We supply spraying equipment to contractors who treat small and steep fields that tractors can't enter. We need a battery-powered multirotor drone that sprays crops, travels in a van and is worked by a crew of two.

1. Volume: 1,000 a year.
2. Payload: a 30 L tank, 30 kg of liquid. The crew lifts the tank out for washing without tools.
3. Hover: at least 7.5 minutes with a full tank on one battery.
4. Battery: the pack that our chargers take, 51.8 V, 30 Ah and 10.2 kg. Its case is 245 x 125 x 302 mm. It hangs by 10 mm lugs on its narrow sides, whose undersides lie 108 mm below the case's top, and plugs in by blades under its head. It is changed without tools.
5. Size: at most 2.8 x 2.8 m spread, rotors included. Folded, at most 1.1 m long, 0.9 m wide and 0.95 m high. One person folds it without tools.
6. Mass: at most 50 kg with the battery and an empty tank.
7. Spraying: up to 8 L/min from each of two outlets. Drop size goes from fine to coarse at any rate, set from the ground with no parts changed. No dripping when shut off.
8. Ground: stands on a 15 degree side slope with a full tank, and survives a landing at twice its full weight on two feet.
9. Environment: 0 to 40 °C, rain, spray mist and daily hosing down.
10. Guidance: obstacle sensing ahead and behind, height over the crop, precise positioning and a pilot's view forward.
11. Cost: a mid-priced working machine. Cost matters, but less than days lost in the season.
12. Our trade is drone assembly from bought-in parts. We have no composite lay-up, and our moulders take parts up to 600 mm long.

## Design

**What must be lifted**

I budget 40 kg for the aircraft with its battery, so a full tank makes 70 kg, or 687 N. Control needs a reserve, so I size for 330 N at each of four rotors, 1.9 times the weight.

The rotor decides the hover time. Four rotors of 1,055 mm sweep 3.5 m². In hover each gives 172 N, which ideally takes 6.2 kW in all. At just under 60% efficiency that is 10.4 kW, or 200 A. The battery holds 1.55 kWh; using 84% of it gives 7.5 minutes. Rotors of 0.8 m would need 13.7 kW and last 5.7 minutes, which is too short.

Six rotors would let the aircraft survive a dead motor. Within 2.8 m, though, they could be only about 0.89 m across with 0.1 m between tips. That is 3.7 m², no real gain for two more arms, latches and drives. I take four, so a lost rotor means a lost aircraft; the buyer has still to be asked whether that will do. The flight controller must hold it inside a mapped fence, at no more than 7 m/s and 10 m over the ground, and stop the other motors within 0.2 s of losing one. Both are to be proved. In those 0.2 s three rotors at 330 N could add 5 m/s sideways with the tank empty, when it is lightest. At 12 m/s it then falls for 2.3 s down a 30 degree slope and travels 28 m, after 2 m before the motors stop. The fence keeps 40 m from people, and as a wreck can slide on, nobody stands on the slope below the field.

**Folding 2.5 m into a van**

Each arm is 665 mm from its stop to the rotor shaft and folds through 127 degrees to lie along the body. On a flat frame the front and rear arms would have to lie side by side. One pair of hinges would then stand at least 62 mm further out, half a speed controller plus half a tube, and the two ends of the frame would differ. I set the front arms 145 mm lower instead, so the rear pair folds over them. Both ends then use the same corner blocks, turned over.

The step would leave the front rotors low, so the airframe stands 6 degrees nose-up. Over the 1,372 mm between front and rear motors this raises the nose by 143 mm, and all rotors stand at one height. Rolling each drive 5 degrees on its tube brings its thrust from 6 degrees off vertical to under 4.

The hinges lean 5 degrees as well. With upright hinges there would be 120 mm from the lower tube's axis to the underside of the upper tube, and the lower arm's folded blades lie 114 to 141 mm up. The lean makes it about 166 mm.

The arm is a bought carbon tube, 50 mm with a 2 mm wall. At full thrust the bending just outside the root is 330 N x 560 mm = 185 N m, or 53 MPa. An aluminium tube of that size would weigh about 0.46 kg against 0.265 kg.

**Holding an arm open**

The root fitting turns on a hardened 8 mm pin. If its two eyes, 39 mm apart, carry the whole 219 N m of thrust moment, each takes 5.6 kN, and the pin's shear stress is about 110 MPa. The pin's tapped end stops inside the fork's lower ear, so the pin is solid where it is sheared.

A threaded collar would be simple, but it takes many turns and its thread collects grit. I use a cam lever past dead centre. It pulls the root against the fork with 1.3 kN, kept by disc springs. At 78 mm from the hinge that is 101 N m. The rotor's 15 N m of reaction tries to open it. So does the thrust on the rear arms: it leans 10 degrees from the hinge's axis, which makes 38 N m.

**Frame, legs and covers**

Extrusion dies are cheap at this volume. The crossbeams, side beams and corner blocks are 6061-T6 profiles, sawn, drilled and screwed, with two dowels at each corner joint. Welding would soften the alloy and pull the hinges out of line. Root fittings and motor housings have too many shapes for a profile, so they are die-cast, then bored or drilled.

Each leg is one bent tube, 25 x 2 mm. Twice the full weight on two feet, reckoned at the 75 kg expected below, is 736 N a foot. With 164 mm to the rear knee that makes 157 MPa, against a yield of about 240. Clamps hold the legs, so a bent one can be changed.

A single body shell would exceed the 600 mm moulding limit. Separate PC-ABS shells and lids cover the nose and tail bays, and the tank and battery drop in between them.

**Driving the rotors**

A reducer would allow a smaller motor but adds wear in dust, so the motors drive directly. In hover a rotor takes 2.6 kW. At 85% efficiency and 2,700 rpm this is 7.8 N m. The motor and its controller sustain 8 N m at 80 A and peak at 15 N m. At the tallied 43 kg hover takes 8.1 N m, so they are too weak.

Two 6001 bearings carry the shaft. Their 330 N of thrust is small beside a static rating of about 2.4 kN. The blades are moulded in glass-filled nylon and swing on steel bushes, so they lie back along the arm when folded.

**Getting liquid to the drops**

A pressure nozzle ties drop size to its orifice, so changing it means changing tips. Spinning discs set drop size by speed. Mine are 72 mm across on 0.1 N m motors. Flinging 2.2 L/min off at 20,000 rpm takes just that torque. At 8 L/min the same torque turns the disc at only 5,500 rpm.

Discs need little pressure, so I use two impeller pumps; I estimate 0.84 bar at shut-off and a line loss of 0.63 bar at 8 L/min. Check valves opening at 0.15 bar hold back the tank's head, which is below 0.05 bar. The pumps can't push air through those valves, so each hose elbow has a bleed screw for use after a dry run.

The tank is rotation-moulded HDPE, whose tool is far cheaper than a blow mould. Closed rivet nuts take its screws from outside. A 25 mm nylon strap runs over it, above the middle of the liquid, and each end is screwed to a rivet nut in a side beam.

**Current, cables and water**

I allow 480 A for seconds. Scaled from hover, that gives about 308 N at all four rotors together, so 330 N is for single rotors in a correction. Two copper bars of 20 x 3 mm lead from the battery socket to the power board, with two 250 A terminals a pole. The bays are open and drain. Both main boards are potted, and the bars are coated.

Motor leads run inside the tubes and lie there in coils that give length when an arm folds. The rear tubes also carry a spray hose and a disc motor's cable. Radars, height sensor, positioning antennas and camera are bought and sit on the end covers.

**Building and service**

The frame is dowelled and bolted first, then come boards, legs, finished arms, covers, tank with its strap, and battery, with the blades last. An arm comes off with one hinge pin, its latch, its leads and, at the rear, its spray hose. The tank lifts out with its pumps after its strap is unbuckled and two hose plugs and one cable plug are pulled.

**Check against the brief**

- Volume: met; the processes suit 1,000 a year.
- Tank of 30 L, out without tools: the lifting out is met, the volume isn't sure. As drawn the tank holds about 0.3 L over 30 L to the brim, and half a millimetre more wall would take that, so it must grow a little. Held only by its weight and guides, it could be thrown out by a bounce, so a hand-buckled strap ties it to the side beams. Left open, half the strap could reach a front rotor, so the crew checks the buckle before each take-off, and the tank needs loops that hold a loose half.
- Hover of 7.5 minutes: just reached by calculation at 40 kg, but missed, with about 7.0, if the aircraft comes out at 43 kg. My tally says it will, so the rotors must grow to 1,180 mm: 11.1 kW x 1,055 / 1,180 = 9.9 kW, or 7.9 minutes. Stronger motors and longer blades may add 2 kg, which leaves 7.6. Air at 40 °C takes 4% more power and brings that to 7.3, a miss, so about 1.5 kg must also come off. Then to be flown.
- Battery: the fit is met; it hangs on two rails, 246 mm apart for its 245 mm case, and plugs in. Only sprung latches on the pack hold it down. The brief names none, so the buyer must confirm them, or it needs a strap.
- Spread size: met, about 2.56 m at most, over the leaning rear rotors, or 2.69 m with the larger ones.
- Folded size: met, about 0.97 x 0.81 x 0.83 m. The atomizers set the width. The longer blades must lie further out to clear the upper arms' clips, so their fold is to be checked.
- Folding by one person without tools: met; blades, front arms, then rear arms.
- Mass of 50 kg: met on the 40 kg budget. My tally of pieces is nearer 43 kg, which also passes, but hover would then start just above the motors' continuous torque until some liquid is sprayed. The larger rotors and those 2 kg raise it from 8.1 to 9.4 N m, and a burnt-out motor or controller drops the aircraft, so stronger ones of both must be chosen and proved at 40 °C.
- Flow of 8 L/min a side: not shown. The pump maker's curve must give 0.63 bar at that flow; then to be tested.
- Fine to coarse drops at any rate: missed. Full disc speed, and so the finest drops, lasts only to 2.2 L/min a side. Each disc needs a motor of 0.1 x 8 / 2.2 = 0.36 N m, a larger housing round it and a heavier lead; drop size is then to be tested.
- No dripping: to be tested. The valves hold back the tank's head, but the 9 ml or so below each can still run out, so the flight controller is to keep the discs turning for 5 seconds after the pumps stop, to fling them off.
- Side slope of 15 degrees: met. The centre of mass is below 600 mm and the half track is at least 216 mm, so it tips at about 20 degrees.
- Hard landing: the leg tube passes by calculation; the mounts and joints are to be drop-tested.
- Rain, mist, hosing and temperature: to be tested. The hinges are plain bearings without seals and need rinsing.
- Guidance: fitted, with a radar at each end, a height radar, two antennas and a nose camera. The radars' range must be checked against the stopping distance from 7 m/s.
- Cost: not costed; parts, tools and assembly must be priced before release.
- Lay-up and moulding limits: met. The longest moulding is a blade of about 510 mm, or 570 mm on the larger rotors.

**Overworked motors**

The model that follows doesn't have the larger rotors, the stronger motors, their controllers, the disc changes, the larger tank, its strap loops or the saving of 1.5 kg yet. They all hold up its release.

design.py (build123d, millimetres) builds the pieces and their assembly, and ends with product, the parts list, where each made piece names the folder of its shop programs. Part 1 of 4:

FILE: design.py
"""Crop-spraying quadcopter with a 30 L tank, four folding arms and two centrifugal atomizers."""

import functools
from collections import namedtuple
from math import atan2, cos, degrees, hypot, radians, sin, tan

from build123d import *


# Airframe. y points to the nose; z = 0 is the level of the rear arms.
PITCH, HEIGHT = 6, 600  # the airframe's lean on its feet, and its origin above the floor
MOTOR_X, MOTOR_Y, STEP = 743, 686, 145  # the front arms lie one step below the rear arms
SWEEP, REACH = 37, 665  # an arm's angle to the cross axis; its length from the stop to the shaft
HINGE_ROLL, MOTOR_ROLL, FOLD = 5, 5, 127
STOP_X, STOP_Y = MOTOR_X - REACH * cos(radians(SWEEP)), REACH * sin(radians(SWEEP)) - MOTOR_Y
FRAME_H, BULKHEAD_Y, BLOCK_WALL = 78, -232, 8
CROSS_HALF, CROSS_FLANGE, CROSS_WALL = 174, 18, 3
CROSS_SCREWS = [(x, end * z) for x, z in ((123, 17), (150, 20), (168, 26)) for end in (-1, 1)]
LOOM_X, LOOM_D, ARM_WAY_D = 135, 20, 25  # cable ways
SIDE_X, SIDE_W, SIDE_H, SIDE_WALL, SIDE_WEB, SIDE_SLOPE = 185, 20, 60, 2, 1.5, 19
EAR_Y, EAR_T, EAR_SCREWS_Y, SIDE_SCREW_Z, FLANGE_X = -168, 10, (-222, -199, -176), 17, 112
DOWEL_D, DOWEL_SLIP, DOWEL_L, CROSS_DOWELS_X, SIDE_DOWELS_Y, FORK_DOWELS_Z = 5, 5.1, 12, (118, 168), EAR_SCREWS_Y[::2], (-24, 24)  # two dowels locate each joint of the frame at the corner blocks
MID_Y, MID_BACK, MID_W, MID_TOP, MID_H = -80, 6, 23, -16, 58
RAIL_X, RAIL_Z, RAIL_W, RAIL_H = 130.5, -29, 15, 12
CLIP_Y, CLIP_W, CLIP_X, CLIP_Z, CLIP_R = 50, 26, 273.5, 26.6, 26.5
JAW_T, JAW_WRAP, JAW_FLARE, JAW_LEAD = 5, 39, 30, 11  # the clip's jaw reaches past the tube's middle, and lets go at about 50 N at the motor

# Fold and latch. x runs along the arm from the stop; y points to the side that it folds to.
TUBE_D, TUBE_WALL, TUBE_FROM, TUBE_SHORT = 50, 2, 15, 85
HINGE_Y, PIN_D, PIN_L, KNUCKLE_R, KNUCKLE_H, SPACER_T = 38, 8, 78, 12, 48, 1
EYE_R, EYE_T, THICK_WASHER_T = 13, 8.6, 3  # the root's eyes lie where the pin is solid
FORK_BACK, FORK_FRONT, FORK_PLATE_H, FORK_STEP_Y = -22, -14, 68, 8
FORK_WEB = -10  # the face of the web that carries the knuckles' pull to the screws
FORK_SCREWS = [(y, z) for y in (-34, 20) for z in (-27, 27)]
ROOT_L, ROOT_D, ROOT_TIP_D, ROOT_SCREWS_X = 105, 59, 55.6, (45, 85)
ROOT_STEP_X, ROOT_STEP, COLLAR_L = 76, 0.6, 12
LATCH_X, LATCH_Y, LATCH_SLOT = -9, -40, 8.4
LONG_PIN_L, SHORT_PIN_L, PIN_FLAT, STUD_L, STUD_AF, STUD_TIP = 23, 17, 3, 75, 6, 6
STUD_SET, PIN_FLOAT = 0.5, 0.3  # the stud stands off both pins; the latch screw sets the pull
SPRING_D, SPRING_T, SPRING_DISCS, SPRING_L = 9, 1, 8, 9.6  # disc springs in series, 10.4 long when free: 1.3 kN once the pins' play is taken up
HANDLE_X = LATCH_X + STUD_SET + STUD_L + PIN_FLOAT + 2 * PIN_FLAT
CAM_R, CAM_THROW, CAM_PAST, HANDLE_L, LEVER_T = 8, 4, 1.1, 126, 8  # the cam stands 15 degrees past dead centre when shut
BAND_X, BAND_W, BAND_D = 185, 14, 59

# Rotor drive. The origin is where the shaft crosses the tube's axis.
BASE_FROM, BASE_TO, BASE_R, DECK_Z, DECK_HALF, CLAMP_GAP = -157, 52, 29, 30, 17, 1
BOSS_Y, CLAMP_BOSSES_X, MOTOR_BOSSES_X, EAR_Z, MOTOR_SEAT_Z = 32, (-146, -100), (-22, 22), -7, 24
MOTOR_WELL_D, BOSS_CORE_D, BOSS_CORE_Y = 7.4, 6, 20  # each motor boss has a well for its screw and a cored root, and the flank runs through between them
CLOCK_X, CLOCK_L = sum(CLAMP_BOSSES_X) / 2, 8  # a dowel in the deck stands in the tube's wall, and fixes the rotor's tilt and reach
PAD_Z, PAD_SCREWS = -36, [(x, y) for x in (-20, 20) for y in (-10, 10)]
WIRE_HOLE_X, WIRE_HOLE_D, HOSE_HOLE_X, HOSE_HOLE_D, PAD_HOLE_D, PAD_FLOOR, DECK_BUSH_Z = -73, 20, 37, 13, 14, 5, 22.2  # every way passes the plugs of its leads
ESC_FROM, ESC_TO, ESC_W, ESC_H = -184, -62, 74, 28
CARRIER_D, CARRIER_RIM_Z, POST_D, POST_TOP = 104, 46, 38, 77
SHAFT_D, BEARING_D, BEARING_W, BEARINGS_Z = 12, 28, 8, (36, 66)  # bearing 6001
STATOR_D, STATOR_Z, STATOR_H, SLOTS, POLES = 111, 54, 18, 36, 42
BELL_D, RING_Z, RING_BORE, BELL_Z, BELL_TOP, VENTS = 120, 50, 116, 78, 90, 12
HUB_SCREWS = [(x, y) for x in (-11, 11) for y in (-11, 11)]
ROTOR_D, PIVOT_X, HUB_T, TOP_T, BUSH_D, BLADE_ROOT_D, BLADE_ROOT_T, WASHER_T = 1055, 38, 15, 5, 16, 38, 16, 1
SPIGOT_D, SPIGOT_SEAT, WAVE_GAP = 10, 4.5, 0.7  # each blade's bush is spigoted into hub and strap; a wave washer gives the friction
BLADE_Z = BELL_TOP + HUB_T + WASHER_T + BLADE_ROOT_T / 2
TOP_Z = BLADE_Z + BLADE_ROOT_T / 2 + WASHER_T + WAVE_GAP
BLADE_ROWS = [  # from the pivot: x, leading edge, chord, thickness, pitch angle, rise
    (0, 18, 36, 15, 0, 0), (10, 18, 37, 15, 0, 0), (26, 17.5, 39, 13, 3, 0), (48, 20.5, 51, 8, 13, 0.5), (75, 26, 72, 6.5, 18, 1), (110, 29, 86, 6, 18, 2),
    (150, 29, 86, 5.5, 16, 3.5), (200, 27, 79, 5, 13, 6), (255, 24, 70, 4.5, 11, 9), (310, 21, 61, 4, 9, 12.5), (365, 18, 52, 3.5, 8, 16.5),
    (420, 14, 42, 3, 7, 21), (462, 10, 32, 2.5, 6, 24.5), (ROTOR_D / 2 - PIVOT_X, 2, 15, 2, 6, 27)]

# Atomizer and antenna, under the drive.
FLANGE_T, FLANGE_BOSS_H = 4, 10
STALK_Y, STALK_Z, STALK_SCREWS_Y = -42, -100, (-29, -55)
SLEEVE_Z, NOSE_Z, FEED_CAP_Z = -252, -297, -303
SPINDLE_Y, FEED_Y, SKIN, FEED_BOSS_D, FEED_BOSS_H, VALVE_L, LIP_H = -30, -55, 2.5, 20, 4, 42, 10
HOSE_D, GLAND_D, GLAND_HOSE_Y, GLAND_LEAD_Y, DRAIN_D = 10, 19, -3.1, 5.6, 4
DISC_D, DISC_Z, DISC_RISE, DISC_VANES = 72, -317, 3, 24
AERIAL_X, AERIAL_Z, AERIAL_L = -18, -52, 179

# Landing gear. The corners of the right leg stand over the floor.
LEG_D, LEG_WALL, LEG_BEND, BAR_REAR, BAR_FRONT, BAR_WALL, BAR_GAP = 25, 2, 50, 351, 322, 1.5, 52
PAD_D, PAD_L, PAD_GRIP, PADS_Y = 52, 64, 1.2, (-296, 314)
LEG_CORNERS = [(222, -470, 171), (238, -360, 26), (238, -231, 26), (217, -146, 140), (209, 165, 140), (216, 250, 26), (216, 380, 26), (196, 458, 122)]
MOUNT_H, MOUNT_FLANGE, MOUNT_SCREWS_X, MOUNT_EAR_Y, MOUNT_EARS_Z, MOUNT_TURN = 36, 4, (24, 34, 44), 17.5, (-12, -28), 14
FRONT_MOUNT_X, LEG_DROPS = 174, (62, 136)  # each leg end runs straight down so far
TEE_W, TEE_GAP, TEE_WALL, TEE_SCREW, TEE_SEAT_Y = 36, 23.6, 4.3, 30, 14.4

# Covers, drawn at the tail; the nose has the same plan.
COVER_WALL, CREASE_Z = 2.5, -50
WALL_FILLET, BOSS_FILLET = 1.5, 1  # the inside corners of mouldings: between walls of 2.5 to 3, and at bosses and thinner walls
SHELL_ROWS = [(-430, 150, 154, 149, -56), (-402, 182, 186, 163, -82), (-385, 185, 193, 167, -95), (-318, 197, 205, 180, -97), (-236, 199, 207, 182, -99)]  # y, half widths at top, crease and floor, floor
FACE_Y = SHELL_ROWS[0][0]
TAIL_RIM, NOSE_RIM, LID_H, LID_SKIRT = (84, 10), (56, 3), 31, 5  # the rim's height at the end face, and its slope
LID_PLAN, LID_RUNS = [(151, FACE_Y), (184, -402), (199, -318), (199, -214)], (42, 64, 68, 70, 16)
LID_SCREWS = [(160, -236), (158, -303)]
SHELL_SCREW = (172, 14)
SHELL_WELL_D, SHELL_WELL_R = 8.2, 0.6  # the floor stays flat under the screw's head
BAR_L, BAR_H, BAR_Z, BAR_SCREW_X = 180, 24, 58, 99
SHELL_TOP, SCOOP_FOOT, SCOOP_END = 96, -112, -340
RECESS_Z, RECESS_Y, RECESS_DRAFT, RADAR_Y, RADAR_SCREWS = -85, -377, 1, -372, [(x, y) for x in (-40, 40) for y in (6, 20)]
MAST_X, MAST_Y, MAST_D, MAST_H = 160, -236, 34, 100  # the positioning antennas
CAMERA_Z, CAMERA_SCREW_X, CAMERA_OUT, CAMERA_LEAD_Z = 8, 24, 16, -15
ALTIMETER_Y = -272
LEAD_HOLE_D = 14  # passes a sensor's plug
TRAY_T, TRAY_HALF, TRAY_Z, TRAY_END = 2.5, 108, -36, -392
STAY_X, STAY_L = 157, 80  # a stay from each corner block to the tray's wing
TRAY_SCREWS = [(x, -17) for x in (-90, -30, 30, 90)]
BOARD_T, BOARD_HALF, BOARD_POST_X, BOARD_POSTS_Y, BOARD_LIFT = 1.6, 95, 88, (-374, -326, -288), 5.5

# Supply and spray system.
BATTERY_W, BATTERY_D, BATTERY_LOW, BATTERY_TOP, BATTERY_Y = 245, 125, -217, 85, -212
SOCKET_W, SOCKET_D, SOCKET_SCREWS = 90, 36, [(x, z) for x in (-36, 36) for z in (9, 27)]
TANK_WALL, TANK_R, TANK_LEDGE_Z = 3, 7, FRAME_H / 2 - STEP
TANK_SIDE = [(-60, -198), (90, -252), (210, -252), (210, TANK_LEDGE_Z, 3), (236, TANK_LEDGE_Z), (292, 36), (110, 104), (-83, 104), (-83, MID_TOP), (-60, MID_TOP, 2)]
TANK_HALF, GRIP_Y, GRIP_Z, GRIP_W, GRIP_H, GRIP_DEPTH = 169, 78, 18, 110, 40, 28  # 4 a side inside its guides; a grip in each side
TANK_FRONT, TANK_PLAN = [(148, -270), (156, -170), (TANK_HALF, -125), (TANK_HALF, 56), (122, 116)], [(190, -100), (190, 100), (100, 300)]
SUMP_Y, SUMP_Z, OUTLET_D, FILLER_X, FILLER_ALONG, FILLER_D = 146, -288.5, 30, -76, 78, 92
OUTLET_SCREWS, GASKET_T, STRAINER_T, MANIFOLD_H = [(x, y) for x in (-32, 32) for y in (-14, 14)], 2, 2.5, 34
PUMP_X, PUMP_Y, PUMP_SCREWS = 108, 100, [(x, y) for x in (-34, 34) for y in (-24, 24)]
CARRIER_Z, CARRIER_Y, METER_Z, METER_SCREW_X = SUMP_Z - 2 * GASKET_T - STRAINER_T - MANIFOLD_H, 20, -243, 9
TIE_Y, TIE_W, TIE_T, TIE_BEND_Z = 85, 25, 2, -60  # the strap that holds the tank down; it bends just above the side beams

PITCHES = {3: 0.5, 4: 0.7, 5: 0.8, 6: 1, 8: 1.25, 10: 1, 12: 1.5, 24: 1.5}
CUT, KEEP = Mode.SUBTRACT, Mode.INTERSECT
UP, DOWN, OUT, IN, LEFT, RIGHT = (0, 0, 1), (0, 0, -1), (1, 0, 0), (-1, 0, 0), (0, 1, 0), (0, -1, 0)
Bore = namedtuple("Bore", "at along d depth thread thread_depth reamed", defaults=(0, 0, False))


def tapped(at, along, thread, length):
    return Bore(at, along, round(thread - PITCHES[thread], 2), length + 2.5 * PITCHES[thread], thread, length)


def outline(points):
    """A sketch through corners (u, v) or (u, v, radius)."""
    with BuildSketch() as sketch:
        Polygon(*[p[:2] for p in points], align=None)
        for p in points:
            if len(p) > 2 and p[2]:
                fillet(sketch.vertices().sort_by_distance((p[0], p[1], 0))[0], p[2])
    return sketch.sketch


def inset(points, by):
    """The outline with its edges moved inward, all by one distance or each by its own."""
    count = len(points)
    moves = by if isinstance(by, (list, tuple)) else [by] * count
    corners = [Vector(*p[:2]) for p in points]
    hand = 1 if sum(a.cross(b).Z for a, b in zip(corners, corners[1:] + corners[:1])) > 0 else -1
    ways = [(b - a).normalized() for a, b in zip(corners, corners[1:] + corners[:1])]
    moved = []
    for k, corner in enumerate(corners):
        turn = hand * ways[k - 1].cross(ways[k]).Z
        p = corner + (ways[k] * moves[k - 1] - ways[k - 1] * moves[k]) / turn
        radius = max(points[k][2] - min(moves[k - 1], moves[k]) * (1 if turn > 0 else -1), 0.5) if len(points[k]) > 2 and points[k][2] else 0
        moved.append((p.X, p.Y, radius))
    return moved


def both(half):
    """An outline from its right half."""
    return [*half, *[(-p[0], *p[1:]) for p in reversed(half)]]


def box(u0, u1, v0, v1, radius=0):
    return [(u0, v0, radius), (u1, v0, radius), (u1, v1, radius), (u0, v1, radius)]


def across(axis, at):
    """The sketch plane square to an axis: X shows (y, z), Y shows (x, z), Z shows (x, y)."""
    return {"X": Plane.YZ.offset(at), "Y": Plane.XZ.offset(-at), "Z": Plane.XY.offset(at)}[axis]


def lofted(axis, sections, mode=Mode.ADD):
    return loft([across(axis, at) * outline(points) for at, points in sections], ruled=True, mode=mode)


def prism(axis, points, start, end, draft=0, mode=Mode.ADD):
    """An extrusion along an axis; with draft it narrows toward its end."""
    if draft:
        return lofted(axis, [(start, points), (end, inset(points, abs(end - start) * tan(radians(draft))))], mode)
    return extrude(across(axis, start) * outline(points), end - start, dir={"X": OUT, "Y": LEFT, "Z": UP}[axis], mode=mode)


def drafted(axis, points, middle, start, end, draft=1, mode=Mode.ADD):
    """An extrusion that is widest at its parting."""
    return lofted(axis, [(at, inset(points, abs(at - middle) * tan(radians(draft)))) for at in (start, middle, end)], mode)


def turned(points, at=(0, 0, 0), along=UP, mode=Mode.ADD):
    """A body of revolution through corners (radius, height)."""
    axes = Plane(at, z_dir=along)
    return revolve(Plane(at, x_dir=axes.x_dir, z_dir=-axes.y_dir) * outline(points), Axis(at, along), mode=mode)


def rod(at, along, d, length, draft=0, mode=Mode.ADD):
    return turned([(0, 0), (d / 2, 0), (d / 2 - length * tan(radians(draft)), length), (0, length)], at, along, mode)


def well(at, along, d, length, radius):
    """A screw well, from its rounded floor outward, with one degree of draft."""
    turned([(0, 0), (d / 2, 0, radius), (d / 2 + length * tan(radians(1)), length), (0, length)], at, along, CUT)


def edges_in(part, plane):
    """The edges that lie in a plane."""
    return part.edges().filter_by(lambda e: all(abs((e @ share - plane.origin).dot(plane.z_dir)) < 0.01 for share in (0, 1, 0.3)))


def drill(holes):
    """Holes with the drill's point; threads stand at their major diameter."""
    for h in holes:
        mouth = [(h.thread / 2, -0.5), (h.thread / 2, h.thread_depth), (h.d / 2, h.thread_depth)] if h.thread else [(h.d / 2, -0.5)]
        turned([(0, -0.5), *mouth, (h.d / 2, h.depth), (0, h.depth + 0.3 * h.d)], h.at, h.along, CUT)


def spot(place, *point):
    return tuple((place * Pos(*point)).position)


def way(place, direction):
    return tuple(Vector(spot(place, *direction)) - place.position)


def facing(at, along):
    return Plane(at, z_dir=along).location


# ---------------------------------------------------------------- frame

STOP = Pos(STOP_X, STOP_Y) * Rot(0, 0, -SWEEP)
FORK_SEAT = STOP * Rot(HINGE_ROLL, 0, 0)
WALL_Y = BULKHEAD_Y - BLOCK_WALL / 2
REAR_MOUNT = STOP * Pos(FORK_BACK - BLOCK_WALL / 2, -38, -FRAME_H / 2) * Rot(0, 0, 90 + MOUNT_TURN)
FRONT_MOUNT = Pos(FRONT_MOUNT_X, -WALL_Y, -STEP - FRAME_H / 2) * Rot(0, 0, 90 - MOUNT_TURN)  # its tail lies under the block's solid part
FRONT_BLOCK = Pos(0, 0, -STEP) * Rot(180, 0, 0)
CORNER_SCREW = (130, WALL_Y)  # holds the tail lid


def side_z(y):
    """The height of the side beams' middle."""
    return -STEP / 2 - y * tan(radians(SIDE_SLOPE))


def side_screws(y):
    return [(y, side_z(y) + z) for z in (-SIDE_SCREW_Z, SIDE_SCREW_Z)]


def at_stop(x, y, radius=0):
    return (*spot(STOP, x, y, 0)[:2], radius)


BLOCK_REAR_Y = TRAY_END + TRAY_T + STAY_L
BLOCK_CORNER = at_stop(FORK_BACK, (BLOCK_REAR_Y - STOP_Y + FORK_BACK * sin(radians(SWEEP))) / cos(radians(SWEEP)), 1)
BLOCK_OUTLINE = [(FLANGE_X, BULKHEAD_Y, 1), (SIDE_X - EAR_T, BULKHEAD_Y, 1), (SIDE_X - EAR_T, EAR_Y, 1), (SIDE_X, EAR_Y, 1), (SIDE_X, BULKHEAD_Y, 0.5), (210, BULKHEAD_Y, 3),
                 at_stop(FORK_BACK, 40, 1), BLOCK_CORNER, (149, BLOCK_REAR_Y, 3), at_stop(-46, -43.5, 3), at_stop(-46, 22.6, 3), (FLANGE_X, BULKHEAD_Y - BLOCK_WALL, 1)]
BLOCK_HOLLOW = [at_stop(-30, 14, 3), at_stop(-30, 30, 3), at_stop(-41, 27, 3), at_stop(-41, 14, 3)]  # the block is solid over the leg mount
BLOCK_HOLES = [
    Bore(spot(STOP, FORK_BACK, 0, 0), way(STOP, IN), ARM_WAY_D, 25),
    Bore((LOOM_X, BULKHEAD_Y, 0), RIGHT, LOOM_D, 9),
    Bore((RAIL_X, BULKHEAD_Y, RAIL_Z), RIGHT, 5.5, 9),
    *[tapped(spot(FORK_SEAT, FORK_BACK, y, z), way(STOP, IN), 6, 14) for y, z in FORK_SCREWS],
    *[Bore(spot(FORK_SEAT, FORK_BACK, 0, z), way(STOP, IN), DOWEL_D, BLOCK_WALL + 1, reamed=True) for z in FORK_DOWELS_Z],
    *[Bore((x, BULKHEAD_Y, 0), RIGHT, DOWEL_D, BLOCK_WALL + 1, reamed=True) for x in CROSS_DOWELS_X],
    *[Bore((SIDE_X, y, side_z(y)), IN, DOWEL_D, EAR_T + 1, reamed=True) for y in SIDE_DOWELS_Y],
    tapped((STAY_X, BLOCK_REAR_Y, 0), LEFT, 5, 10),
    *[tapped((x, BULKHEAD_Y, z), RIGHT, 6, 10) for x, z in CROSS_SCREWS],
    *[tapped((SIDE_X, y, z), IN, 6, EAR_T + 2) for ear in EAR_SCREWS_Y for y, z in side_screws(ear)],
    *[tapped((x, y, end * FRAME_H / 2), (0, 0, -end), 5, 9) for x, y in LID_SCREWS for end in (-1, 1)],
    *[tapped(spot(REAR_MOUNT, x, 0, 0), UP, 4, 7.5) for x in MOUNT_SCREWS_X],
    *[tapped(spot(FRONT_BLOCK.inverse() * FRONT_MOUNT, x, 0, 0), DOWN, 4, 7.5) for x in MOUNT_SCREWS_X],
    tapped((*CORNER_SCREW, FRAME_H / 2), DOWN, 4, 7.5)]


@functools.cache
def make_right_corner_block():
    with BuildPart() as block:
        prism("Z", BLOCK_OUTLINE, -FRAME_H / 2, FRAME_H / 2)
        prism("Z", BLOCK_HOLLOW, -FRAME_H / 2, FRAME_H / 2, mode=CUT)
        drill(BLOCK_HOLES)
    return block.part


def make_left_corner_block():
    with BuildPart() as block:
        add(mirror(make_right_corner_block(), Plane.YZ, mode=Mode.PRIVATE))
    return block.part


CROSS_SECTION = [(0, -FRAME_H / 2, 0.5), (CROSS_FLANGE, -FRAME_H / 2, 0.5), (CROSS_FLANGE, CROSS_WALL - FRAME_H / 2, 0.5), (CROSS_WALL, CROSS_WALL - FRAME_H / 2, 2),
                 (CROSS_WALL, FRAME_H / 2 - CROSS_WALL, 2), (CROSS_FLANGE, FRAME_H / 2 - CROSS_WALL, 0.5), (CROSS_FLANGE, FRAME_H / 2, 0.5), (0, FRAME_H / 2, 0.5)]
CROSS_HOLES = [Bore((x, 0, z), LEFT, d, CROSS_WALL + 1) for d, spots in (
    (6.6, both(CROSS_SCREWS)), (5.5, both([(RAIL_X, RAIL_Z)])), (LOOM_D, both([(LOOM_X, 0)])), (4.5, TRAY_SCREWS + SOCKET_SCREWS),
    (DOWEL_SLIP, both([(x, 0) for x in CROSS_DOWELS_X]))) for x, z in spots]


def make_crossbeam():
    with BuildPart() as beam:
        prism("X", CROSS_SECTION, -CROSS_HALF, CROSS_HALF)
        drill(CROSS_HOLES)
    return beam.part


SIDE_PLACE = Pos(0, 0, -STEP / 2) * Rot(-SIDE_SLOPE, 0, 0)
SIDE_HALF = (-BULKHEAD_Y - 0.5) / cos(radians(SIDE_SLOPE))
SIDE_SECTION, SIDE_ROW = box(-SIDE_W / 2, SIDE_W / 2, -SIDE_H / 2, SIDE_H / 2, 1), SIDE_SCREW_Z * cos(radians(SIDE_SLOPE))
SIDE_CHAMBERS = [box(SIDE_WALL - SIDE_W / 2, SIDE_W / 2 - SIDE_WALL, low, high, 0.8) for low, high in (  # a pair of webs bears each row of screws
    (3.5 + SIDE_WEB - SIDE_ROW, SIDE_ROW - 3.5 - SIDE_WEB),
    *[(end * a, end * b) for end in (-1, 1) for a, b in ((SIDE_ROW - 3.5, SIDE_ROW + 3.5), (SIDE_ROW + 3.5 + SIDE_WEB, SIDE_H / 2 - SIDE_WALL))])]
SIDE_HOLES = [Bore(spot(SIDE_PLACE.inverse(), SIDE_W / 2, y, z), IN, d, SIDE_W + 1) for d, rows in (
    (6.6, (*EAR_SCREWS_Y, *[-y for y in EAR_SCREWS_Y], MID_Y)), (4.5, (-CLIP_Y, CLIP_Y))) for row in rows for y, z in side_screws(row)]
SIDE_HOLES += [Bore(spot(SIDE_PLACE.inverse(), SIDE_W / 2, end * y, side_z(end * y)), IN, DOWEL_SLIP, SIDE_W + 1) for end in (-1, 1) for y in SIDE_DOWELS_Y]
SIDE_HOLES.append(Bore(spot(SIDE_PLACE.inverse(), SIDE_W / 2, TIE_Y, side_z(TIE_Y)), IN, 6, SIDE_W + 1))  # for the tank strap's rivet nut in the outer wall; drilled through, so that one beam serves both sides


def make_side_beam():
    mitre = SIDE_H * tan(radians(SIDE_SLOPE))
    with BuildPart() as beam:
        prism("Y", SIDE_SECTION, -SIDE_HALF - SIDE_H, SIDE_HALF + SIDE_H)
        for chamber in SIDE_CHAMBERS:
            prism("Y", chamber, -SIDE_HALF - SIDE_H, SIDE_HALF + SIDE_H, mode=CUT)
        prism("X", [(-SIDE_HALF + mitre, -SIDE_H), (SIDE_HALF + mitre, -SIDE_H), (SIDE_HALF - mitre, SIDE_H), (-SIDE_HALF - mitre, SIDE_H)], -SIDE_W, SIDE_W, mode=KEEP)
        drill(SIDE_HOLES)
    return beam.part


MID_PORTS_Z = [z for _, z in side_screws(MID_Y)]
MID_RIBS = [p for z in MID_PORTS_Z[::-1] for p in ((-2.5, z + MID_BACK, 1), (MID_BACK, z + MID_BACK, 0.5), (MID_BACK, z - MID_BACK, 0.5), (-2.5, z - MID_BACK, 1))]
MID_SECTION = [(-MID_BACK, MID_TOP, 0.5), (MID_W - MID_BACK, MID_TOP, 0.5), (MID_W - MID_BACK, MID_TOP - 3.5, 0.5), (MID_BACK, MID_TOP - 3.5, 1), *MID_RIBS[2:],
               (-2.5, MID_TOP - MID_H, 0.5), (-MID_BACK, MID_TOP - MID_H, 0.5)]
MID_HOLES = [*[tapped((side * SIDE_X, 0, z), (-side, 0, 0), 6, 12) for side in (-1, 1) for z in MID_PORTS_Z],
             *[Bore((side * RAIL_X, MID_BACK, RAIL_Z), RIGHT, 5.5, 2 * MID_BACK + 1) for side in (-1, 1)]]


def make_middle_beam():
    with BuildPart() as beam:
        prism("X", MID_SECTION, -SIDE_X, SIDE_X)
        drill(MID_HOLES)
    return beam.part


RAIL_L = MID_Y - MID_BACK - BULKHEAD_Y - CROSS_WALL
RAIL_HOLES = [tapped((0, 0, 0), LEFT, 5, 12), tapped((0, RAIL_L, 0), RIGHT, 5, 12)]


def make_battery_rail():
    with BuildPart() as rail:
        prism("Y", box(-RAIL_W / 2, RAIL_W / 2, -RAIL_H / 2, RAIL_H / 2), 0, RAIL_L)
        drill(RAIL_HOLES)
    return rail.part


def jaw_line(r, nose):
    """One face of the clip's jaw: round the tube, over its middle, and out along the lead-in."""
    wrap, flare = radians(JAW_WRAP), radians(JAW_FLARE)
    crown = Vector(CLIP_X + r * tan(wrap / 2), CLIP_Z + r)
    throat = crown + Vector(cos(wrap), -sin(wrap)) * (r * tan(wrap / 2) + nose * tan((wrap + flare) / 2))
    tip = throat + Vector(cos(flare), sin(flare)) * (JAW_LEAD - (r - CLIP_R) * tan((wrap + flare) / 2))
    return [(CLIP_X - r, CLIP_Z + r, r - 1.5), (crown.X, crown.Y, r - 0.5), (throat.X, throat.Y, nose), (tip.X, tip.Y, 1.5)]


CLIP_FOOT_X = SIDE_X + SIDE_W
CLIP_OUTLINE = [(CLIP_FOOT_X, -122, 1), (CLIP_FOOT_X + 4, -122, 1), (CLIP_FOOT_X + 4, -66, 1), (238, -66, 8), (299, -29, 5), (299, -14, 5), (284, CLIP_Z - CLIP_R, 10),
                (CLIP_X - CLIP_R, CLIP_Z - CLIP_R, TUBE_D / 2), *jaw_line(CLIP_R, JAW_T + 1), *jaw_line(CLIP_R + JAW_T, 1)[::-1],
                (CLIP_X - CLIP_R - JAW_T, 24, 6), (CLIP_FOOT_X, -10, 12)]
CLIP_POCKETS = [[(209, -40, 1.5), (209, -62, 2), (237, -62, 4), (295, -27, 2), (295, -16, 2), (282, -3.6, 6), (264, -3.6, 10), (255, 1.8, 2)],
                [(209, -35.5, 1.5), (252.4, 4.2, 2), (245, 13, 10), (243, 21.6, 1.8), (209, -10.8, 6)]]
CLIP_GUSSET, CLIP_FLOOR_Y = [(CLIP_FOOT_X + 2, -120), (CLIP_FOOT_X + 6, -120), (238, -65), (CLIP_FOOT_X + 2, -64)], CLIP_W / 2 - 3
CLIP_HOLES = [Bore((CLIP_FOOT_X + 4, 0, z), IN, 4.5, 5) for _, z in side_screws(CLIP_Y)]


def make_arm_clip(cast=False):
    with BuildPart() as clip:
        prism("Y", CLIP_OUTLINE, CLIP_W / 2, -CLIP_W / 2, 0.5)
        prism("Y", CLIP_GUSSET, CLIP_W / 2, CLIP_FLOOR_Y)
        for pocket in CLIP_POCKETS:
            prism("Y", pocket, -CLIP_W / 2, CLIP_FLOOR_Y, 0.6, CUT)
        floors = clip.faces().filter_by(Plane.XZ).filter_by_position(Axis.Y, CLIP_FLOOR_Y - 0.1, CLIP_FLOOR_Y + 0.1).sort_by(Axis.Z)
        gusset_root = [e for e in floors[0].edges().sort_by(SortBy.LENGTH)[:-1] if e.center().Z > CLIP_GUSSET[0][1] + 1]
        fillet([*gusset_root, *floors[1:].edges()], BOSS_FILLET)
        if not cast:
            drill(CLIP_HOLES)
    return clip.part


GUIDE_W, GUIDE_H, GUIDE_T, GUIDE_FLOOR, NUT_WELL_AF = 14, 50, 12, 5, 7.3


def make_tank_guide():
    """Stands inside a side beam on an arm clip's screws: it leads the tank in, and bridges the cables."""
    plan = box(-GUIDE_W / 2, GUIDE_W / 2, -GUIDE_H / 2, GUIDE_H / 2, 1.5)
    with BuildPart() as guide:
        lofted("Z", [(0, plan), (GUIDE_T - 3, inset(plan, 0.15)), (GUIDE_T, inset(plan, [2.5, 0.3, 2.5, 0.3]))])
        prism("X", both([(11.2, 0), (11, GUIDE_T - 3, 1)]), -GUIDE_W, GUIDE_W, mode=CUT)
        with BuildSketch(Plane.XY.offset(GUIDE_FLOOR)):
            with GridLocations(1, 2 * SIDE_SCREW_Z, 1, 2):
                RegularPolygon(NUT_WELL_AF / 2, 6, major_radius=False)
        extrude(amount=GUIDE_T, taper=-0.6, mode=CUT)
        for y in (-SIDE_SCREW_Z, SIDE_SCREW_Z):
            rod((0, y, 0), UP, 4.5, GUIDE_FLOOR, mode=CUT)
    return guide.part


# ---------------------------------------------------------------- fold and latch

LUG_Y, LUG_ROOM_Y, EYE_ROOM_Y = -21, -10, 26  # the web is milled down beside the latch's lug and behind the root's eyes
FORK_SECTION = [(FORK_BACK, -48, 1), (0, -48, 3), (0, LUG_Y, 2), (FORK_WEB, LUG_Y, 2), (FORK_WEB, HINGE_Y - KNUCKLE_R, 1),
                (KNUCKLE_R, HINGE_Y - KNUCKLE_R, KNUCKLE_R - 0.5), (KNUCKLE_R, HINGE_Y + KNUCKLE_R, KNUCKLE_R - 0.5), (-8, HINGE_Y + KNUCKLE_R, 8), (FORK_FRONT, 40, 0), (FORK_BACK, 40, 1)]
FORK_GAP = KNUCKLE_H + 2 * SPACER_T + 0.4
SLOT_END_Y = LATCH_Y + STUD_AF / 2 + 0.05  # the slot's end keeps the stud from swinging inward, and from turning
FORK_HEADS = [(FORK_WEB if y > LUG_Y else FORK_FRONT, y, z) for y, z in FORK_SCREWS]
FORK_HOLES = [*[Bore(at, IN, d, at[0] - FORK_BACK + 1) for d, spots in (
                  (ARM_WAY_D, [(FORK_WEB, 0, 0)]), (6.6, FORK_HEADS), (DOWEL_SLIP, [(FORK_WEB, 0, z) for z in FORK_DOWELS_Z])) for at in spots],
              Bore((0, HINGE_Y, PIN_L / 2), DOWN, PIN_D, PIN_L + 2, reamed=True), Bore((LATCH_X, LATCH_Y, LONG_PIN_L / 2), DOWN, PIN_D, LONG_PIN_L + 2, reamed=True)]


def make_hinge_fork():
    with BuildPart() as fork:
        prism("Z", FORK_SECTION, -PIN_L / 2, PIN_L / 2)
        prism("X", box(20, 60, -FORK_GAP / 2, FORK_GAP / 2), FORK_WEB, 20, mode=CUT)
        prism("X", box(EYE_ROOM_Y, 60, -FORK_GAP / 2, FORK_GAP / 2, 3), FORK_FRONT, 20, mode=CUT)
        prism("X", box(-60, SLOT_END_Y, -LATCH_SLOT / 2, LATCH_SLOT / 2, 3), FORK_FRONT, 20, mode=CUT)
        for end in (-1, 1):
            prism("X", box(-60, LUG_ROOM_Y, end * LONG_PIN_L / 2, end * PIN_L, 8), FORK_FRONT, 20, mode=CUT)
            prism("Z", box(-40, 20, -60, FORK_STEP_Y), end * FORK_PLATE_H / 2, end * PIN_L, mode=CUT)
        drill(FORK_HOLES)
    return fork.part


SEAT_X = HANDLE_X - CAM_R - CAM_THROW
CRADLE_R, CRADLE_DEPTH, CRADLE_FLANKS = CAM_R + 0.2, 0.8, (-25, 15)  # the cam turns in a cradle, whose flanks keep it from rolling off
SOCKET_BORE, ROOT_SPOT_Z, ROOT_FLAT_Y = TUBE_D + 0.3, 30.1, 18
THROAT_R, MOUTH_R = 22.8, 4  # a bell mouth, over which the leads bend when the arm folds
ROOT_HOLES = [Bore((0, HINGE_Y, KNUCKLE_H / 2), DOWN, PIN_D, KNUCKLE_H + 2, reamed=True),
              *[tapped((x, 0, end * ROOT_SPOT_Z), (0, 0, -end), 5, 7) for x in ROOT_SCREWS_X for end in (-1, 1)]]


def cradle():
    """The notch that the cam lies in."""
    outer, inner = map(radians, CRADLE_FLANKS)
    lean, reach = (inner + outer) / 2, CRADLE_R / cos((inner - outer) / 2)
    x, y = SEAT_X + CRADLE_R - reach * cos(lean), LATCH_Y - CAM_PAST + reach * sin(lean)
    return [(x, y, CRADLE_R), *[(x + 7 * sin(abs(flank)), y + side * 7 * cos(flank)) for side, flank in ((-1, outer), (1, inner))]]


def make_root_fitting(cast=False):
    """Die-cast along the arm; the socket, the knuckle's faces and the holes are machined."""
    lug_top = KNUCKLE_H / 2
    with BuildPart() as root:
        turned([(0, 0), (ROOT_D / 2, 0), (ROOT_D / 2 - 0.8, ROOT_STEP_X), (ROOT_D / 2 - 0.8 - ROOT_STEP, ROOT_STEP_X + ROOT_STEP), (ROOT_TIP_D / 2, ROOT_L), (0, ROOT_L)], along=OUT)
        for end in (-1, 1):
            with BuildPart(mode=Mode.PRIVATE) as lug:
                prism("Z", [(0, 13), (60, 13), (60, 22), (6, HINGE_Y + EYE_R - 1.5), (0, HINGE_Y + EYE_R - 0.2)], end * 10, end * 30)
                rod((0, HINGE_Y, end * 10), (0, 0, end), 2 * EYE_R, 20)
                drafted("X", [(y, end * (lug_top + z)) for y, z in ((10, -6), (28.5, -6), (31, -EYE_T), (55, -EYE_T), (55, 0.8), (10, 0.8))], 0, -15, 61, 0.55, KEEP)
            add(lug.part)
            for side in (-1, 1):
                lofted("X", [(0, box(side * 7, side * 11.5, end * 24, end * PIN_L / 2)), (4, box(side * 7.05, side * 11.45, end * 24.05, end * (PIN_L / 2 - 0.04))),
                             (ROOT_L - 2, box(side * 8, side * 10.5, end * 24.5, end * 28.5))])
            lofted("X", [(0, box(-9, 9, end * 25, end * 31.4)), (ROOT_L - 8, box(-8.5, 8.5, end * 25.5, end * 30.4))])
            lofted("X", [(0, box(-48.5, -26, end * 4, end * 10.2)), (SEAT_X + CRADLE_DEPTH, box(-46.5, -26, end * 4.7, end * 9.5))])
        prism("Z", cradle(), -12, 12, mode=CUT)
        turned([(0, -1), (THROAT_R + MOUTH_R + 1, -1), (THROAT_R + MOUTH_R + 1, 0), (THROAT_R, 0, MOUTH_R), (24.75, ROOT_L), (0, ROOT_L)], along=OUT, mode=CUT)
        if not cast:
            turned([(0, TUBE_FROM), (SOCKET_BORE / 2, TUBE_FROM), (SOCKET_BORE / 2, ROOT_L - 0.6), (SOCKET_BORE / 2 + 0.6, ROOT_L), (0, ROOT_L)], along=OUT, mode=CUT)
            for end in (-1, 1):
                prism("Z", box(-20, 90, ROOT_FLAT_Y, 60), end * lug_top, end * 45, mode=CUT)
                for x in ROOT_SCREWS_X:
                    rod((x, 0, end * ROOT_SPOT_Z), (0, 0, end), 12, 15, mode=CUT)
            drill(ROOT_HOLES)
    return root.part


def make_root_collar():
    """Keeps spray out of the joint between the root and the carbon tube."""
    r = TUBE_D / 2 - 0.4
    return lathe_piece([(r, 0), (ROOT_TIP_D / 2, 0), (ROOT_TIP_D / 2 - 0.3, COLLAR_L - 4), (r + 1.4, COLLAR_L), (r - 0.15, COLLAR_L)])


PIN_PLAY, PIN_HEAD_AF, PIN_HEAD_H = 0.04, 12, 4
RELIEF_W, RELIEF_DEPTH = 1.5, 0.3  # the wheel's run-out at a ground shoulder
HINGE_PIN_HOLE = Bore((0, 0, -PIN_L), UP, 5, 12.2, 6, 10.6)  # it ends inside the fork's lower ear


def make_hinge_pin():
    r = (PIN_D - PIN_PLAY) / 2
    with BuildPart() as pin:
        with BuildSketch():
            RegularPolygon(PIN_HEAD_AF / 2, 6, major_radius=False)
        extrude(amount=PIN_HEAD_H)
        turned([(0, 0), (r - RELIEF_DEPTH, 0), (r - RELIEF_DEPTH, -RELIEF_W), (r, -RELIEF_W), (r, 0.3 - PIN_L), (r - 0.3, -PIN_L), (0, -PIN_L)])
        drill([HINGE_PIN_HOLE])
    return pin.part


def make_hinge_spacer():
    with BuildPart() as spacer:
        prism("Z", [(FORK_FRONT + 0.1, -8, 1), (13, -12, 2), (19, 0, 2), (10, 11, 3), (-6, 12, 5), (FORK_FRONT + 0.1, 2, 1)], 0, SPACER_T)
        rod((0, 0, 0), UP, PIN_D + 0.3, SPACER_T, mode=CUT)
    return spacer.part


PIN_FLAT_W, LATCH_PLAY = SPRING_D + 0.6, 0.12
LONG_PIN_HOLE, SHORT_PIN_HOLE = tapped((PIN_FLAT, 0, 0), IN, 4, 9), Bore((PIN_FLAT, 0, 0), IN, 4.2, 8)


def latch_pin(length, sides, hole):
    r = (PIN_D - LATCH_PLAY) / 2
    with BuildPart() as pin:
        turned([(0, -length / 2), (r - 0.4, -length / 2), (r, 0.4 - length / 2), (r, length / 2 - 0.4), (r - 0.4, length / 2), (0, length / 2)])
        for side in sides:
            prism("X", box(-PIN_D, PIN_D, -PIN_FLAT_W / 2, PIN_FLAT_W / 2), side * PIN_FLAT, side * PIN_D, mode=CUT)
        drill([hole])
    return pin.part


def make_long_pin():
    return latch_pin(LONG_PIN_L, (1,), LONG_PIN_HOLE)


def make_short_pin():
    return latch_pin(SHORT_PIN_L, (-1, 1), SHORT_PIN_HOLE)


STUD_HOLE = tapped((0, 0, STUD_L), DOWN, 4, 8)
STUD_END = [(1.5, -STUD_TIP), (2, 0.5 - STUD_TIP), (2, -1.5), (1.5, -1.5), (1.5, 0)]


def make_latch_stud():
    with BuildPart() as stud:
        with BuildSketch():
            RegularPolygon(STUD_AF / 2, 6, major_radius=False)
        extrude(amount=STUD_L)
        turned([(0, -STUD_TIP), *STUD_END, (0, 0)])
        drill([STUD_HOLE])
    return stud.part


def make_latch_spring():
    r, disc = SPRING_D / 2, SPRING_L / SPRING_DISCS
    pairs = [p for k in range(1, SPRING_DISCS, 2) for p in ((r, k * disc - SPRING_T), (r, k * disc + SPRING_T), (2.6, (k + 1) * disc))]
    return lathe_piece([(2.15, 0), (2.6, 0), *pairs, (2.15, SPRING_L)])


LEVER_Y, HANDLE_SLOT_END, BRIDGE_Y, HANDLE_OPEN = -LATCH_Y - BAND_D / 2, 38, -5, 80
HANDLE_HOLE = Bore((0, 0, SHORT_PIN_L / 2), DOWN, PIN_D, SHORT_PIN_L + 2, reamed=True)


def handle_slot(reach=LEVER_Y + 1):
    """The room for the stud, the springs and the screw. Where the stud lies when the handle is open, it ends at a bridge."""
    def beside_stud(y):
        return STUD_AF / 2 / sin(radians(HANDLE_OPEN)) + y / tan(radians(HANDLE_OPEN)), y

    with BuildPart(mode=Mode.PRIVATE) as slot:
        prism("Y", box(-16, HANDLE_SLOT_END, 0.1 - PIN_FLAT_W / 2, PIN_FLAT_W / 2 - 0.1, 1), -12, reach, -1)
        prism("Z", [beside_stud(-13), (40, -13), (40, BRIDGE_Y), beside_stud(BRIDGE_Y)], -10, 10, mode=CUT)
    return slot.part


def make_latch_handle(cast=False):
    """An eccentric cam with a lever that lies along the tube."""
    half, cam, back = SHORT_PIN_L / 2, (-CAM_THROW, -CAM_PAST, 0), LEVER_Y - LEVER_T
    with BuildPart() as handle:
        turned([(0, -half), (CAM_R - 0.08, -half), (CAM_R + 0.1, 0), (CAM_R - 0.08, half), (0, half)], cam)
        drafted("Z", [(-3, -8.5, 0), (8, -8.5, 2), (11, -3.8, 2), (46, back, 20), (HANDLE_L - 6, back, 3), (HANDLE_L, back - 2.5, 1), (HANDLE_L + 2, back + 1.5, 1),
                      (HANDLE_L - 5, LEVER_Y, 3), (22, LEVER_Y, 20), (-3, 6.4, 0)], 0, -half, half, 1.2)
        add(handle_slot(), mode=CUT)
        if not cast:
            drill([HANDLE_HOLE])
    return handle.part


CATCH_T, CATCH_W, CATCH_ROOT_Y, CATCH_Z = 1.4, 10, -26.2, SHORT_PIN_L / 2 + 0.2
BARB, BARB_HOLD, BARB_LEAD = 0.8, 35, 25  # the barbs reach 0.6 over the lever, and free it at about 25 N


def make_handle_band():
    """A ring on the tube, with two catches that snap over the shut handle."""
    half, back = BAND_W / 2, -BAND_D / 2 - LEVER_T + 0.3
    crest = back - BARB / tan(radians(BARB_HOLD))
    tip = crest - 0.5 - BARB / tan(radians(BARB_LEAD))
    with BuildPart() as band:
        turned([(0, -half), (BAND_D / 2 - 0.12, -half), (BAND_D / 2, 0), (BAND_D / 2 - 0.12, half), (0, half)], along=OUT)
        for end in (-1, 1):
            drafted("X", box(-32, CATCH_ROOT_Y, end * (CATCH_Z - 2), end * 20, 0.6), 0, -half, half, -1, CUT)
            catch = [(CATCH_ROOT_Y + 1, -0.6), (CATCH_ROOT_Y, -0.6), (CATCH_ROOT_Y - 0.6, 0), (back, 0), (crest, -BARB), (crest - 0.5, -BARB), (tip, 0), (tip, CATCH_T),
                     (CATCH_ROOT_Y - 0.6, CATCH_T), (CATCH_ROOT_Y, CATCH_T + 0.6), (CATCH_ROOT_Y + 1, CATCH_T + 0.6)]
            drafted("X", [(y, end * (CATCH_Z + z)) for y, z in catch], 0, -CATCH_W / 2, CATCH_W / 2, 0.55)
        turned([(0, -half), (TUBE_D / 2 + 0.22, -half), (TUBE_D / 2 + 0.15, 0), (TUBE_D / 2 + 0.22, half), (0, half)], along=OUT, mode=CUT)
    return band.part


def make_arm_tube():
    with BuildPart() as tube:
        turned(box(TUBE_D / 2 - TUBE_WALL, TUBE_D / 2, TUBE_FROM, REACH - TUBE_SHORT), along=OUT)
        for x in ROOT_SCREWS_X:
            rod((x, 0, -TUBE_D), UP, 5.2, 2 * TUBE_D, mode=CUT)
        tilt = radians(HINGE_ROLL + MOTOR_ROLL)
        for end in (-1, 1):  # the drive's dowel takes one hole in a right arm and, the tube turned over, the other in a left arm
            rod((REACH + CLOCK_X, 0, 0), (0, sin(tilt), end * cos(tilt)), DOWEL_SLIP, TUBE_D, mode=CUT)
    return tube.part


# ---------------------------------------------------------------- rotor drive

CLAMP_SCREWS = [(x, y) for x in CLAMP_BOSSES_X for y in (-BOSS_Y, BOSS_Y)]
MOTOR_SCREWS = [(x, y) for x in MOTOR_BOSSES_X for y in (-BOSS_Y, BOSS_Y)]
BASE_HOLES = [*[tapped((x, y, CLAMP_GAP / 2), UP, 4, 10) for x, y in CLAMP_SCREWS], *[tapped((x, y, DECK_Z), DOWN, 4, 9) for x, y in CLAMP_SCREWS],
              *[Bore((x, y, DECK_Z), DOWN, 4.5, DECK_Z - MOTOR_SEAT_Z + 1) for x, y in MOTOR_SCREWS], Bore((WIRE_HOLE_X, 0, DECK_Z), DOWN, WIRE_HOLE_D, 9),
              Bore((CLOCK_X, 0, DECK_Z), DOWN, DOWEL_D, 8, reamed=True)]
CAP_HOLES = [*[Bore((x, y, EAR_Z), UP, 4.5, 8) for x, y in CLAMP_SCREWS + MOTOR_SCREWS],  # the last four let a key reach the motor's screws
             *[tapped((x, y, PAD_Z), UP, 3, 7) for x, y in PAD_SCREWS],
             Bore((0, 0, PAD_Z), UP, PAD_HOLE_D, 6), Bore((HOSE_HOLE_X, 0, -BASE_R), UP, HOSE_HOLE_D, 6)]


def saddle(side):
    """Half of the housing round the tube's end, with a ring at each pair of clamp screws."""
    rings = [p for x in CLAMP_BOSSES_X for p in ((BASE_R, x - 8), (BASE_R + 1.5, x - 5), (BASE_R + 1.5, x + 5), (BASE_R, x + 8))]
    with BuildPart(mode=Mode.PRIVATE) as half:
        turned([(0, BASE_FROM - 1), (BASE_R, BASE_FROM - 1), *rings, (BASE_R, BASE_TO + 1), (0, BASE_TO + 1)], along=OUT)
        prism("Z", box(BASE_FROM, BASE_TO, -50, 50), side * CLAMP_GAP / 2, side * (DECK_Z if side > 0 else 40), 0.6, KEEP)
    return half.part


def make_motor_base(cast=False):
    with BuildPart() as base:
        add(saddle(1))
        prism("Z", box(BASE_FROM + 2, 42, -DECK_HALF, DECK_HALF, 6), 18, DECK_Z, 1.5)
        for x, y in CLAMP_SCREWS + MOTOR_SCREWS:
            half = 6 if x in MOTOR_BOSSES_X else 5
            prism("Z", box(x - half, x + half, y * 0.3, y + y / BOSS_Y * half, half - 0.5), CLAMP_GAP / 2, DECK_Z, 1)
        for x, y in MOTOR_SCREWS:
            rod((x, y, MOTOR_SEAT_Z), DOWN, MOTOR_WELL_D, MOTOR_SEAT_Z, -1, CUT)
            rod((x, y / BOSS_Y * BOSS_CORE_Y, MOTOR_SEAT_Z), DOWN, BOSS_CORE_D, MOTOR_SEAT_Z, -3, CUT)
        rod((BASE_FROM - 2, 0, 0), OUT, TUBE_D, BASE_TO - BASE_FROM + 4, mode=CUT)
        if not cast:
            drill(BASE_HOLES)
    return base.part

def make_motor_clamp(cast=False):
    with BuildPart() as clamp:
        add(saddle(-1))
        prism("Z", box(-28, 28, -17, 17, 5), -18, PAD_Z, 1.5)
        for x, y in CLAMP_SCREWS + MOTOR_SCREWS:
            prism("Z", box(x - 5, x + 5, y * 0.3, y + y / BOSS_Y * 5, 4.5), -CLAMP_GAP / 2, EAR_Z, 1.5)
            rod((x, y, EAR_Z), DOWN, 7.6, 30, -1.5, CUT)
        rod((BASE_FROM - 2, 0, 0), OUT, TUBE_D, BASE_TO - BASE_FROM + 4, mode=CUT)
        prism("Z", box(-24.5, 24.5, -13.8, 13.8, 3), -15, PAD_Z + PAD_FLOOR, 2.5, CUT)
        if not cast:
            drill(CAP_HOLES)
    return clamp.part


CARRIER_HOLES = [tapped((x, y, DECK_Z), UP, 4, 12) for x, y in MOTOR_SCREWS]
SEAT_TOP = BEARINGS_Z[1] + BEARING_W
SEAT_R = (BEARING_D - 0.01) / 2  # M6
CARRIER_BORE = [(SEAT_R + 0.5, DECK_Z), (SEAT_R, DECK_Z + 0.5), (SEAT_R, SEAT_TOP), (12, SEAT_TOP), (12, POST_TOP)]
POST_R = (POST_D - 0.04) / 2  # the stator slides on and is bonded, so that it doesn't squeeze the bearing inside
CARRIER_POST = [(POST_R - 0.5, POST_TOP), (POST_R, POST_TOP - 0.5), (POST_R, STATOR_Z)]


def make_stator_carrier(cast=False):
    """The motor's floor, with a post that carries the stator outside and both bearings inside."""
    r = CARRIER_D / 2
    with BuildPart() as carrier:
        turned([(0, DECK_Z), (r, DECK_Z), (r - 0.4, CARRIER_RIM_Z), (r - 2.8, CARRIER_RIM_Z), (r - 3.5, DECK_Z + 3.5, 1.5), (20.6, DECK_Z + 3.5, 2), (19.5, POST_TOP), (0, POST_TOP)])
        for x, y in MOTOR_SCREWS:
            rod((x, y, DECK_Z + 1), UP, 10, 9, 2)
        prism("Z", box(r - 3, r, -4.5, 4.5), DECK_Z, DECK_Z + 2.8, 0.6)  # a land for the gate
        prism("Z", box(-r - 5, 10 - r, -10, 10), CARRIER_RIM_Z + 1, DECK_Z + 3.5, 4, CUT)
        for x, y in ((36, 0), (0, 36), (0, -36)):
            rod((x, y, DECK_Z + 4), DOWN, 16, 5, 3, CUT)
        turned([(0, DECK_Z), (13.6, DECK_Z), (12.6, SEAT_TOP - 0.6), (11.5, SEAT_TOP - 0.6), (11.3, POST_TOP), (0, POST_TOP)], mode=CUT)
        if not cast:
            turned([(0, DECK_Z), *CARRIER_BORE, (0, POST_TOP)], mode=CUT)
            turned([*CARRIER_POST, (24, STATOR_Z), (24, POST_TOP)], mode=CUT)
            drill(CARRIER_HOLES)
    return carrier.part


SLEEVE_L = BEARINGS_Z[1] - BEARINGS_Z[0] - BEARING_W
BEARING_SLEEVE = [(12, 0), (13.65, 0), (13.95, 0.3), (13.95, SLEEVE_L - 0.3), (13.65, SLEEVE_L), (12, SLEEVE_L)]
BEARING_COVER = [(0, 0), (13.65, 0), (13.95, 0.3), (13.95, 5.6), (13.65, 5.9), (12, 5.9), (12, 1.5), (0, 1.5)]
RING_AT = BEARINGS_Z[0] - 1.25  # the groove for a circlip DIN 471, 12 x 1
SHAFT_TIP, SHAFT_HEAD, RING_W, RING_R = 32.3, BELL_TOP + 4, 1.1, 5.75
JOURNAL_R, BELL_SEAT_R, PILOT_R = (SHAFT_D + 0.005) / 2, (SHAFT_D + 0.03) / 2, 8.98  # k5 in the bearings, s5 in the bell, free in the hub
SHAFT = [(0, SHAFT_TIP), (5.5, SHAFT_TIP), (JOURNAL_R, SHAFT_TIP + 0.5), (JOURNAL_R, RING_AT), (RING_R, RING_AT), (RING_R, RING_AT + RING_W), (JOURNAL_R, RING_AT + RING_W),
         (JOURNAL_R, SEAT_TOP + 0.5), (BELL_SEAT_R, SEAT_TOP + 1), (BELL_SEAT_R, BELL_TOP - RELIEF_W), (RING_R, BELL_TOP - RELIEF_W), (RING_R, BELL_TOP),
         (PILOT_R, BELL_TOP), (PILOT_R, SHAFT_HEAD - 0.5), (PILOT_R - 0.5, SHAFT_HEAD), (0, SHAFT_HEAD)]
BUSH_L, BUSH_R, SPIGOT_R, SPIGOT_L = TOP_Z - BELL_TOP - HUB_T, (BUSH_D - 0.06) / 2, (SPIGOT_D - 0.04) / 2, SPIGOT_SEAT - 0.2  # the screw clamps both shoulders solid
BUSH_END = [(3.1, SPIGOT_L), (SPIGOT_R - 0.3, SPIGOT_L), (SPIGOT_R, SPIGOT_L - 0.3), (SPIGOT_R, 0), (BUSH_R, 0)]
BUSH = [*[(r, -z) for r, z in BUSH_END], *[(r, BUSH_L + z) for r, z in BUSH_END[::-1]]]
HUB_PLUG = [(0, -8), (8.5, -8), (8.95, -7.5), (8.95, 0), (11, 0), (11, BUSH_L - 1), (10.1, BUSH_L - 0.1), (0, BUSH_L - 0.1)]  # shuts the hub's bore; the strap keeps it in


def lathe_piece(profile):
    with BuildPart() as piece:
        turned(profile)
    return piece.part


def make_bearing_sleeve():
    return lathe_piece(BEARING_SLEEVE)


def make_bearing_cover():
    return lathe_piece(BEARING_COVER)


def make_rotor_shaft():
    return lathe_piece(SHAFT)


def make_hub_plug():
    return lathe_piece(HUB_PLUG)


def make_blade_bush():
    return lathe_piece(BUSH)


BELL_HOLES = [tapped((x, y, BELL_TOP), DOWN, 4, 12.5) for x, y in HUB_SCREWS]
SPIGOT_Z = BELL_Z - 4.6
BELL_SPIGOT = [(RING_BORE / 2 - 0.4, SPIGOT_Z), (RING_BORE / 2 + 0.04, SPIGOT_Z + 0.5), (RING_BORE / 2 + 0.04, BELL_Z)]


def make_motor_bell(cast=False):
    r = BELL_D / 2
    with BuildPart() as bell:
        turned([(5.3, SEAT_TOP - 0.5), (8.5, SEAT_TOP - 0.5), (9.5, BELL_TOP - 4, 2), (r - 5, BELL_TOP - 4, 2), (r - 4.4, SPIGOT_Z), (r - 1.5, SPIGOT_Z), (r - 1.3, BELL_Z - 0.5), (r, BELL_Z - 0.5),
                (r - 0.25, BELL_TOP - 2.5), (r - 2.5, BELL_TOP), (5.7, BELL_TOP)])
        for x, y in HUB_SCREWS:
            rod((x, y, BELL_TOP - 3), DOWN, 9, 7.5, 3)
        with BuildPart(mode=Mode.PRIVATE) as vent:
            prism("Z", box(45, 52, -8, 8, 3), BELL_TOP + 0.1, BELL_TOP - 4.1, 3)
        with PolarLocations(0, VENTS):
            add(vent.part, mode=CUT)
        if not cast:
            turned([*BELL_SPIGOT, (r + 1, BELL_Z), (r + 1, SPIGOT_Z)], mode=CUT)
            turned([(0, SEAT_TOP - 1), (12, SEAT_TOP - 1), (12, SEAT_TOP), (SHAFT_D / 2, SEAT_TOP), (SHAFT_D / 2, BELL_TOP), (0, BELL_TOP)], mode=CUT)
            drill(BELL_HOLES)
    return bell.part


HUB_HOLES = [Bore((0, 0, HUB_T), DOWN, 18, HUB_T + 2, reamed=True), *[Bore((x, y, HUB_T), DOWN, 4.5, HUB_T + 1) for x, y in HUB_SCREWS],
             *[tapped((x, 0, HUB_T), DOWN, 6, HUB_T + 2) for x in (-PIVOT_X, PIVOT_X)]]


def make_blade_hub(cut_only=False):
    with BuildPart() as hub:
        with BuildSketch() as plan:
            SlotCenterToCenter(2 * PIVOT_X, 30)
            Circle(24)
            fillet(plan.vertices().filter_by_position(Axis.X, -22, 22), 10)
        extrude(amount=HUB_T)
        if not cut_only:
            drill(HUB_HOLES)
            for x in (-PIVOT_X, PIVOT_X):
                rod((x, 0, HUB_T), DOWN, SPIGOT_D, SPIGOT_SEAT, mode=CUT)
    return hub.part


STRAP_HOLES = [Bore((x, 0, TOP_T), DOWN, SPIGOT_D, TOP_T + 2, reamed=True) for x in (-PIVOT_X, PIVOT_X)]


def make_blade_strap(cut_only=False):
    with BuildPart() as strap:
        with BuildSketch() as plan:
            Rectangle(2 * PIVOT_X, 14)
            with Locations((-PIVOT_X, 0), (PIVOT_X, 0)):
                Circle(16)
            fillet(plan.vertices().filter_by_position(Axis.X, -30, 30), 10)
        extrude(amount=TOP_T)
        if not cut_only:
            drill(STRAP_HOLES)
    return strap.part


BLADE_WASHER_D, BLADE_WASHER_BORE = 32, BUSH_D + 0.2


def make_blade_washer():
    return lathe_piece(box(BLADE_WASHER_BORE / 2, BLADE_WASHER_D / 2, 0, WASHER_T))


BLADE_FLUTES = [  # core the shank from both sides, between ribs that run through to the bore: where each starts, the slant of its start, and its edges there and at the next rows
    (10.9, -1.2, [(8.4, 12.8), (8.4, 13.4), (8, 13.8), (7, 15)]), (10.2, 0, [(0, 4.3), (0.2, 4.4), (0, 4.2), (-1.8, 4.8)]),
    (8.1, 0.7, [(-11.4, -4), (-12, -3.8), (-11.6, -3.8), (-10, -4.2)])]
FLUTE_WEBS = (3.6, 3.6, 4, 6.8)
EYE_GROOVE_R, EYE_GROOVE_ENDS, EYE_WEB = (12.8, 14.4), (39, 341), 4.2  # cores the eye, from one outer flute round to the other
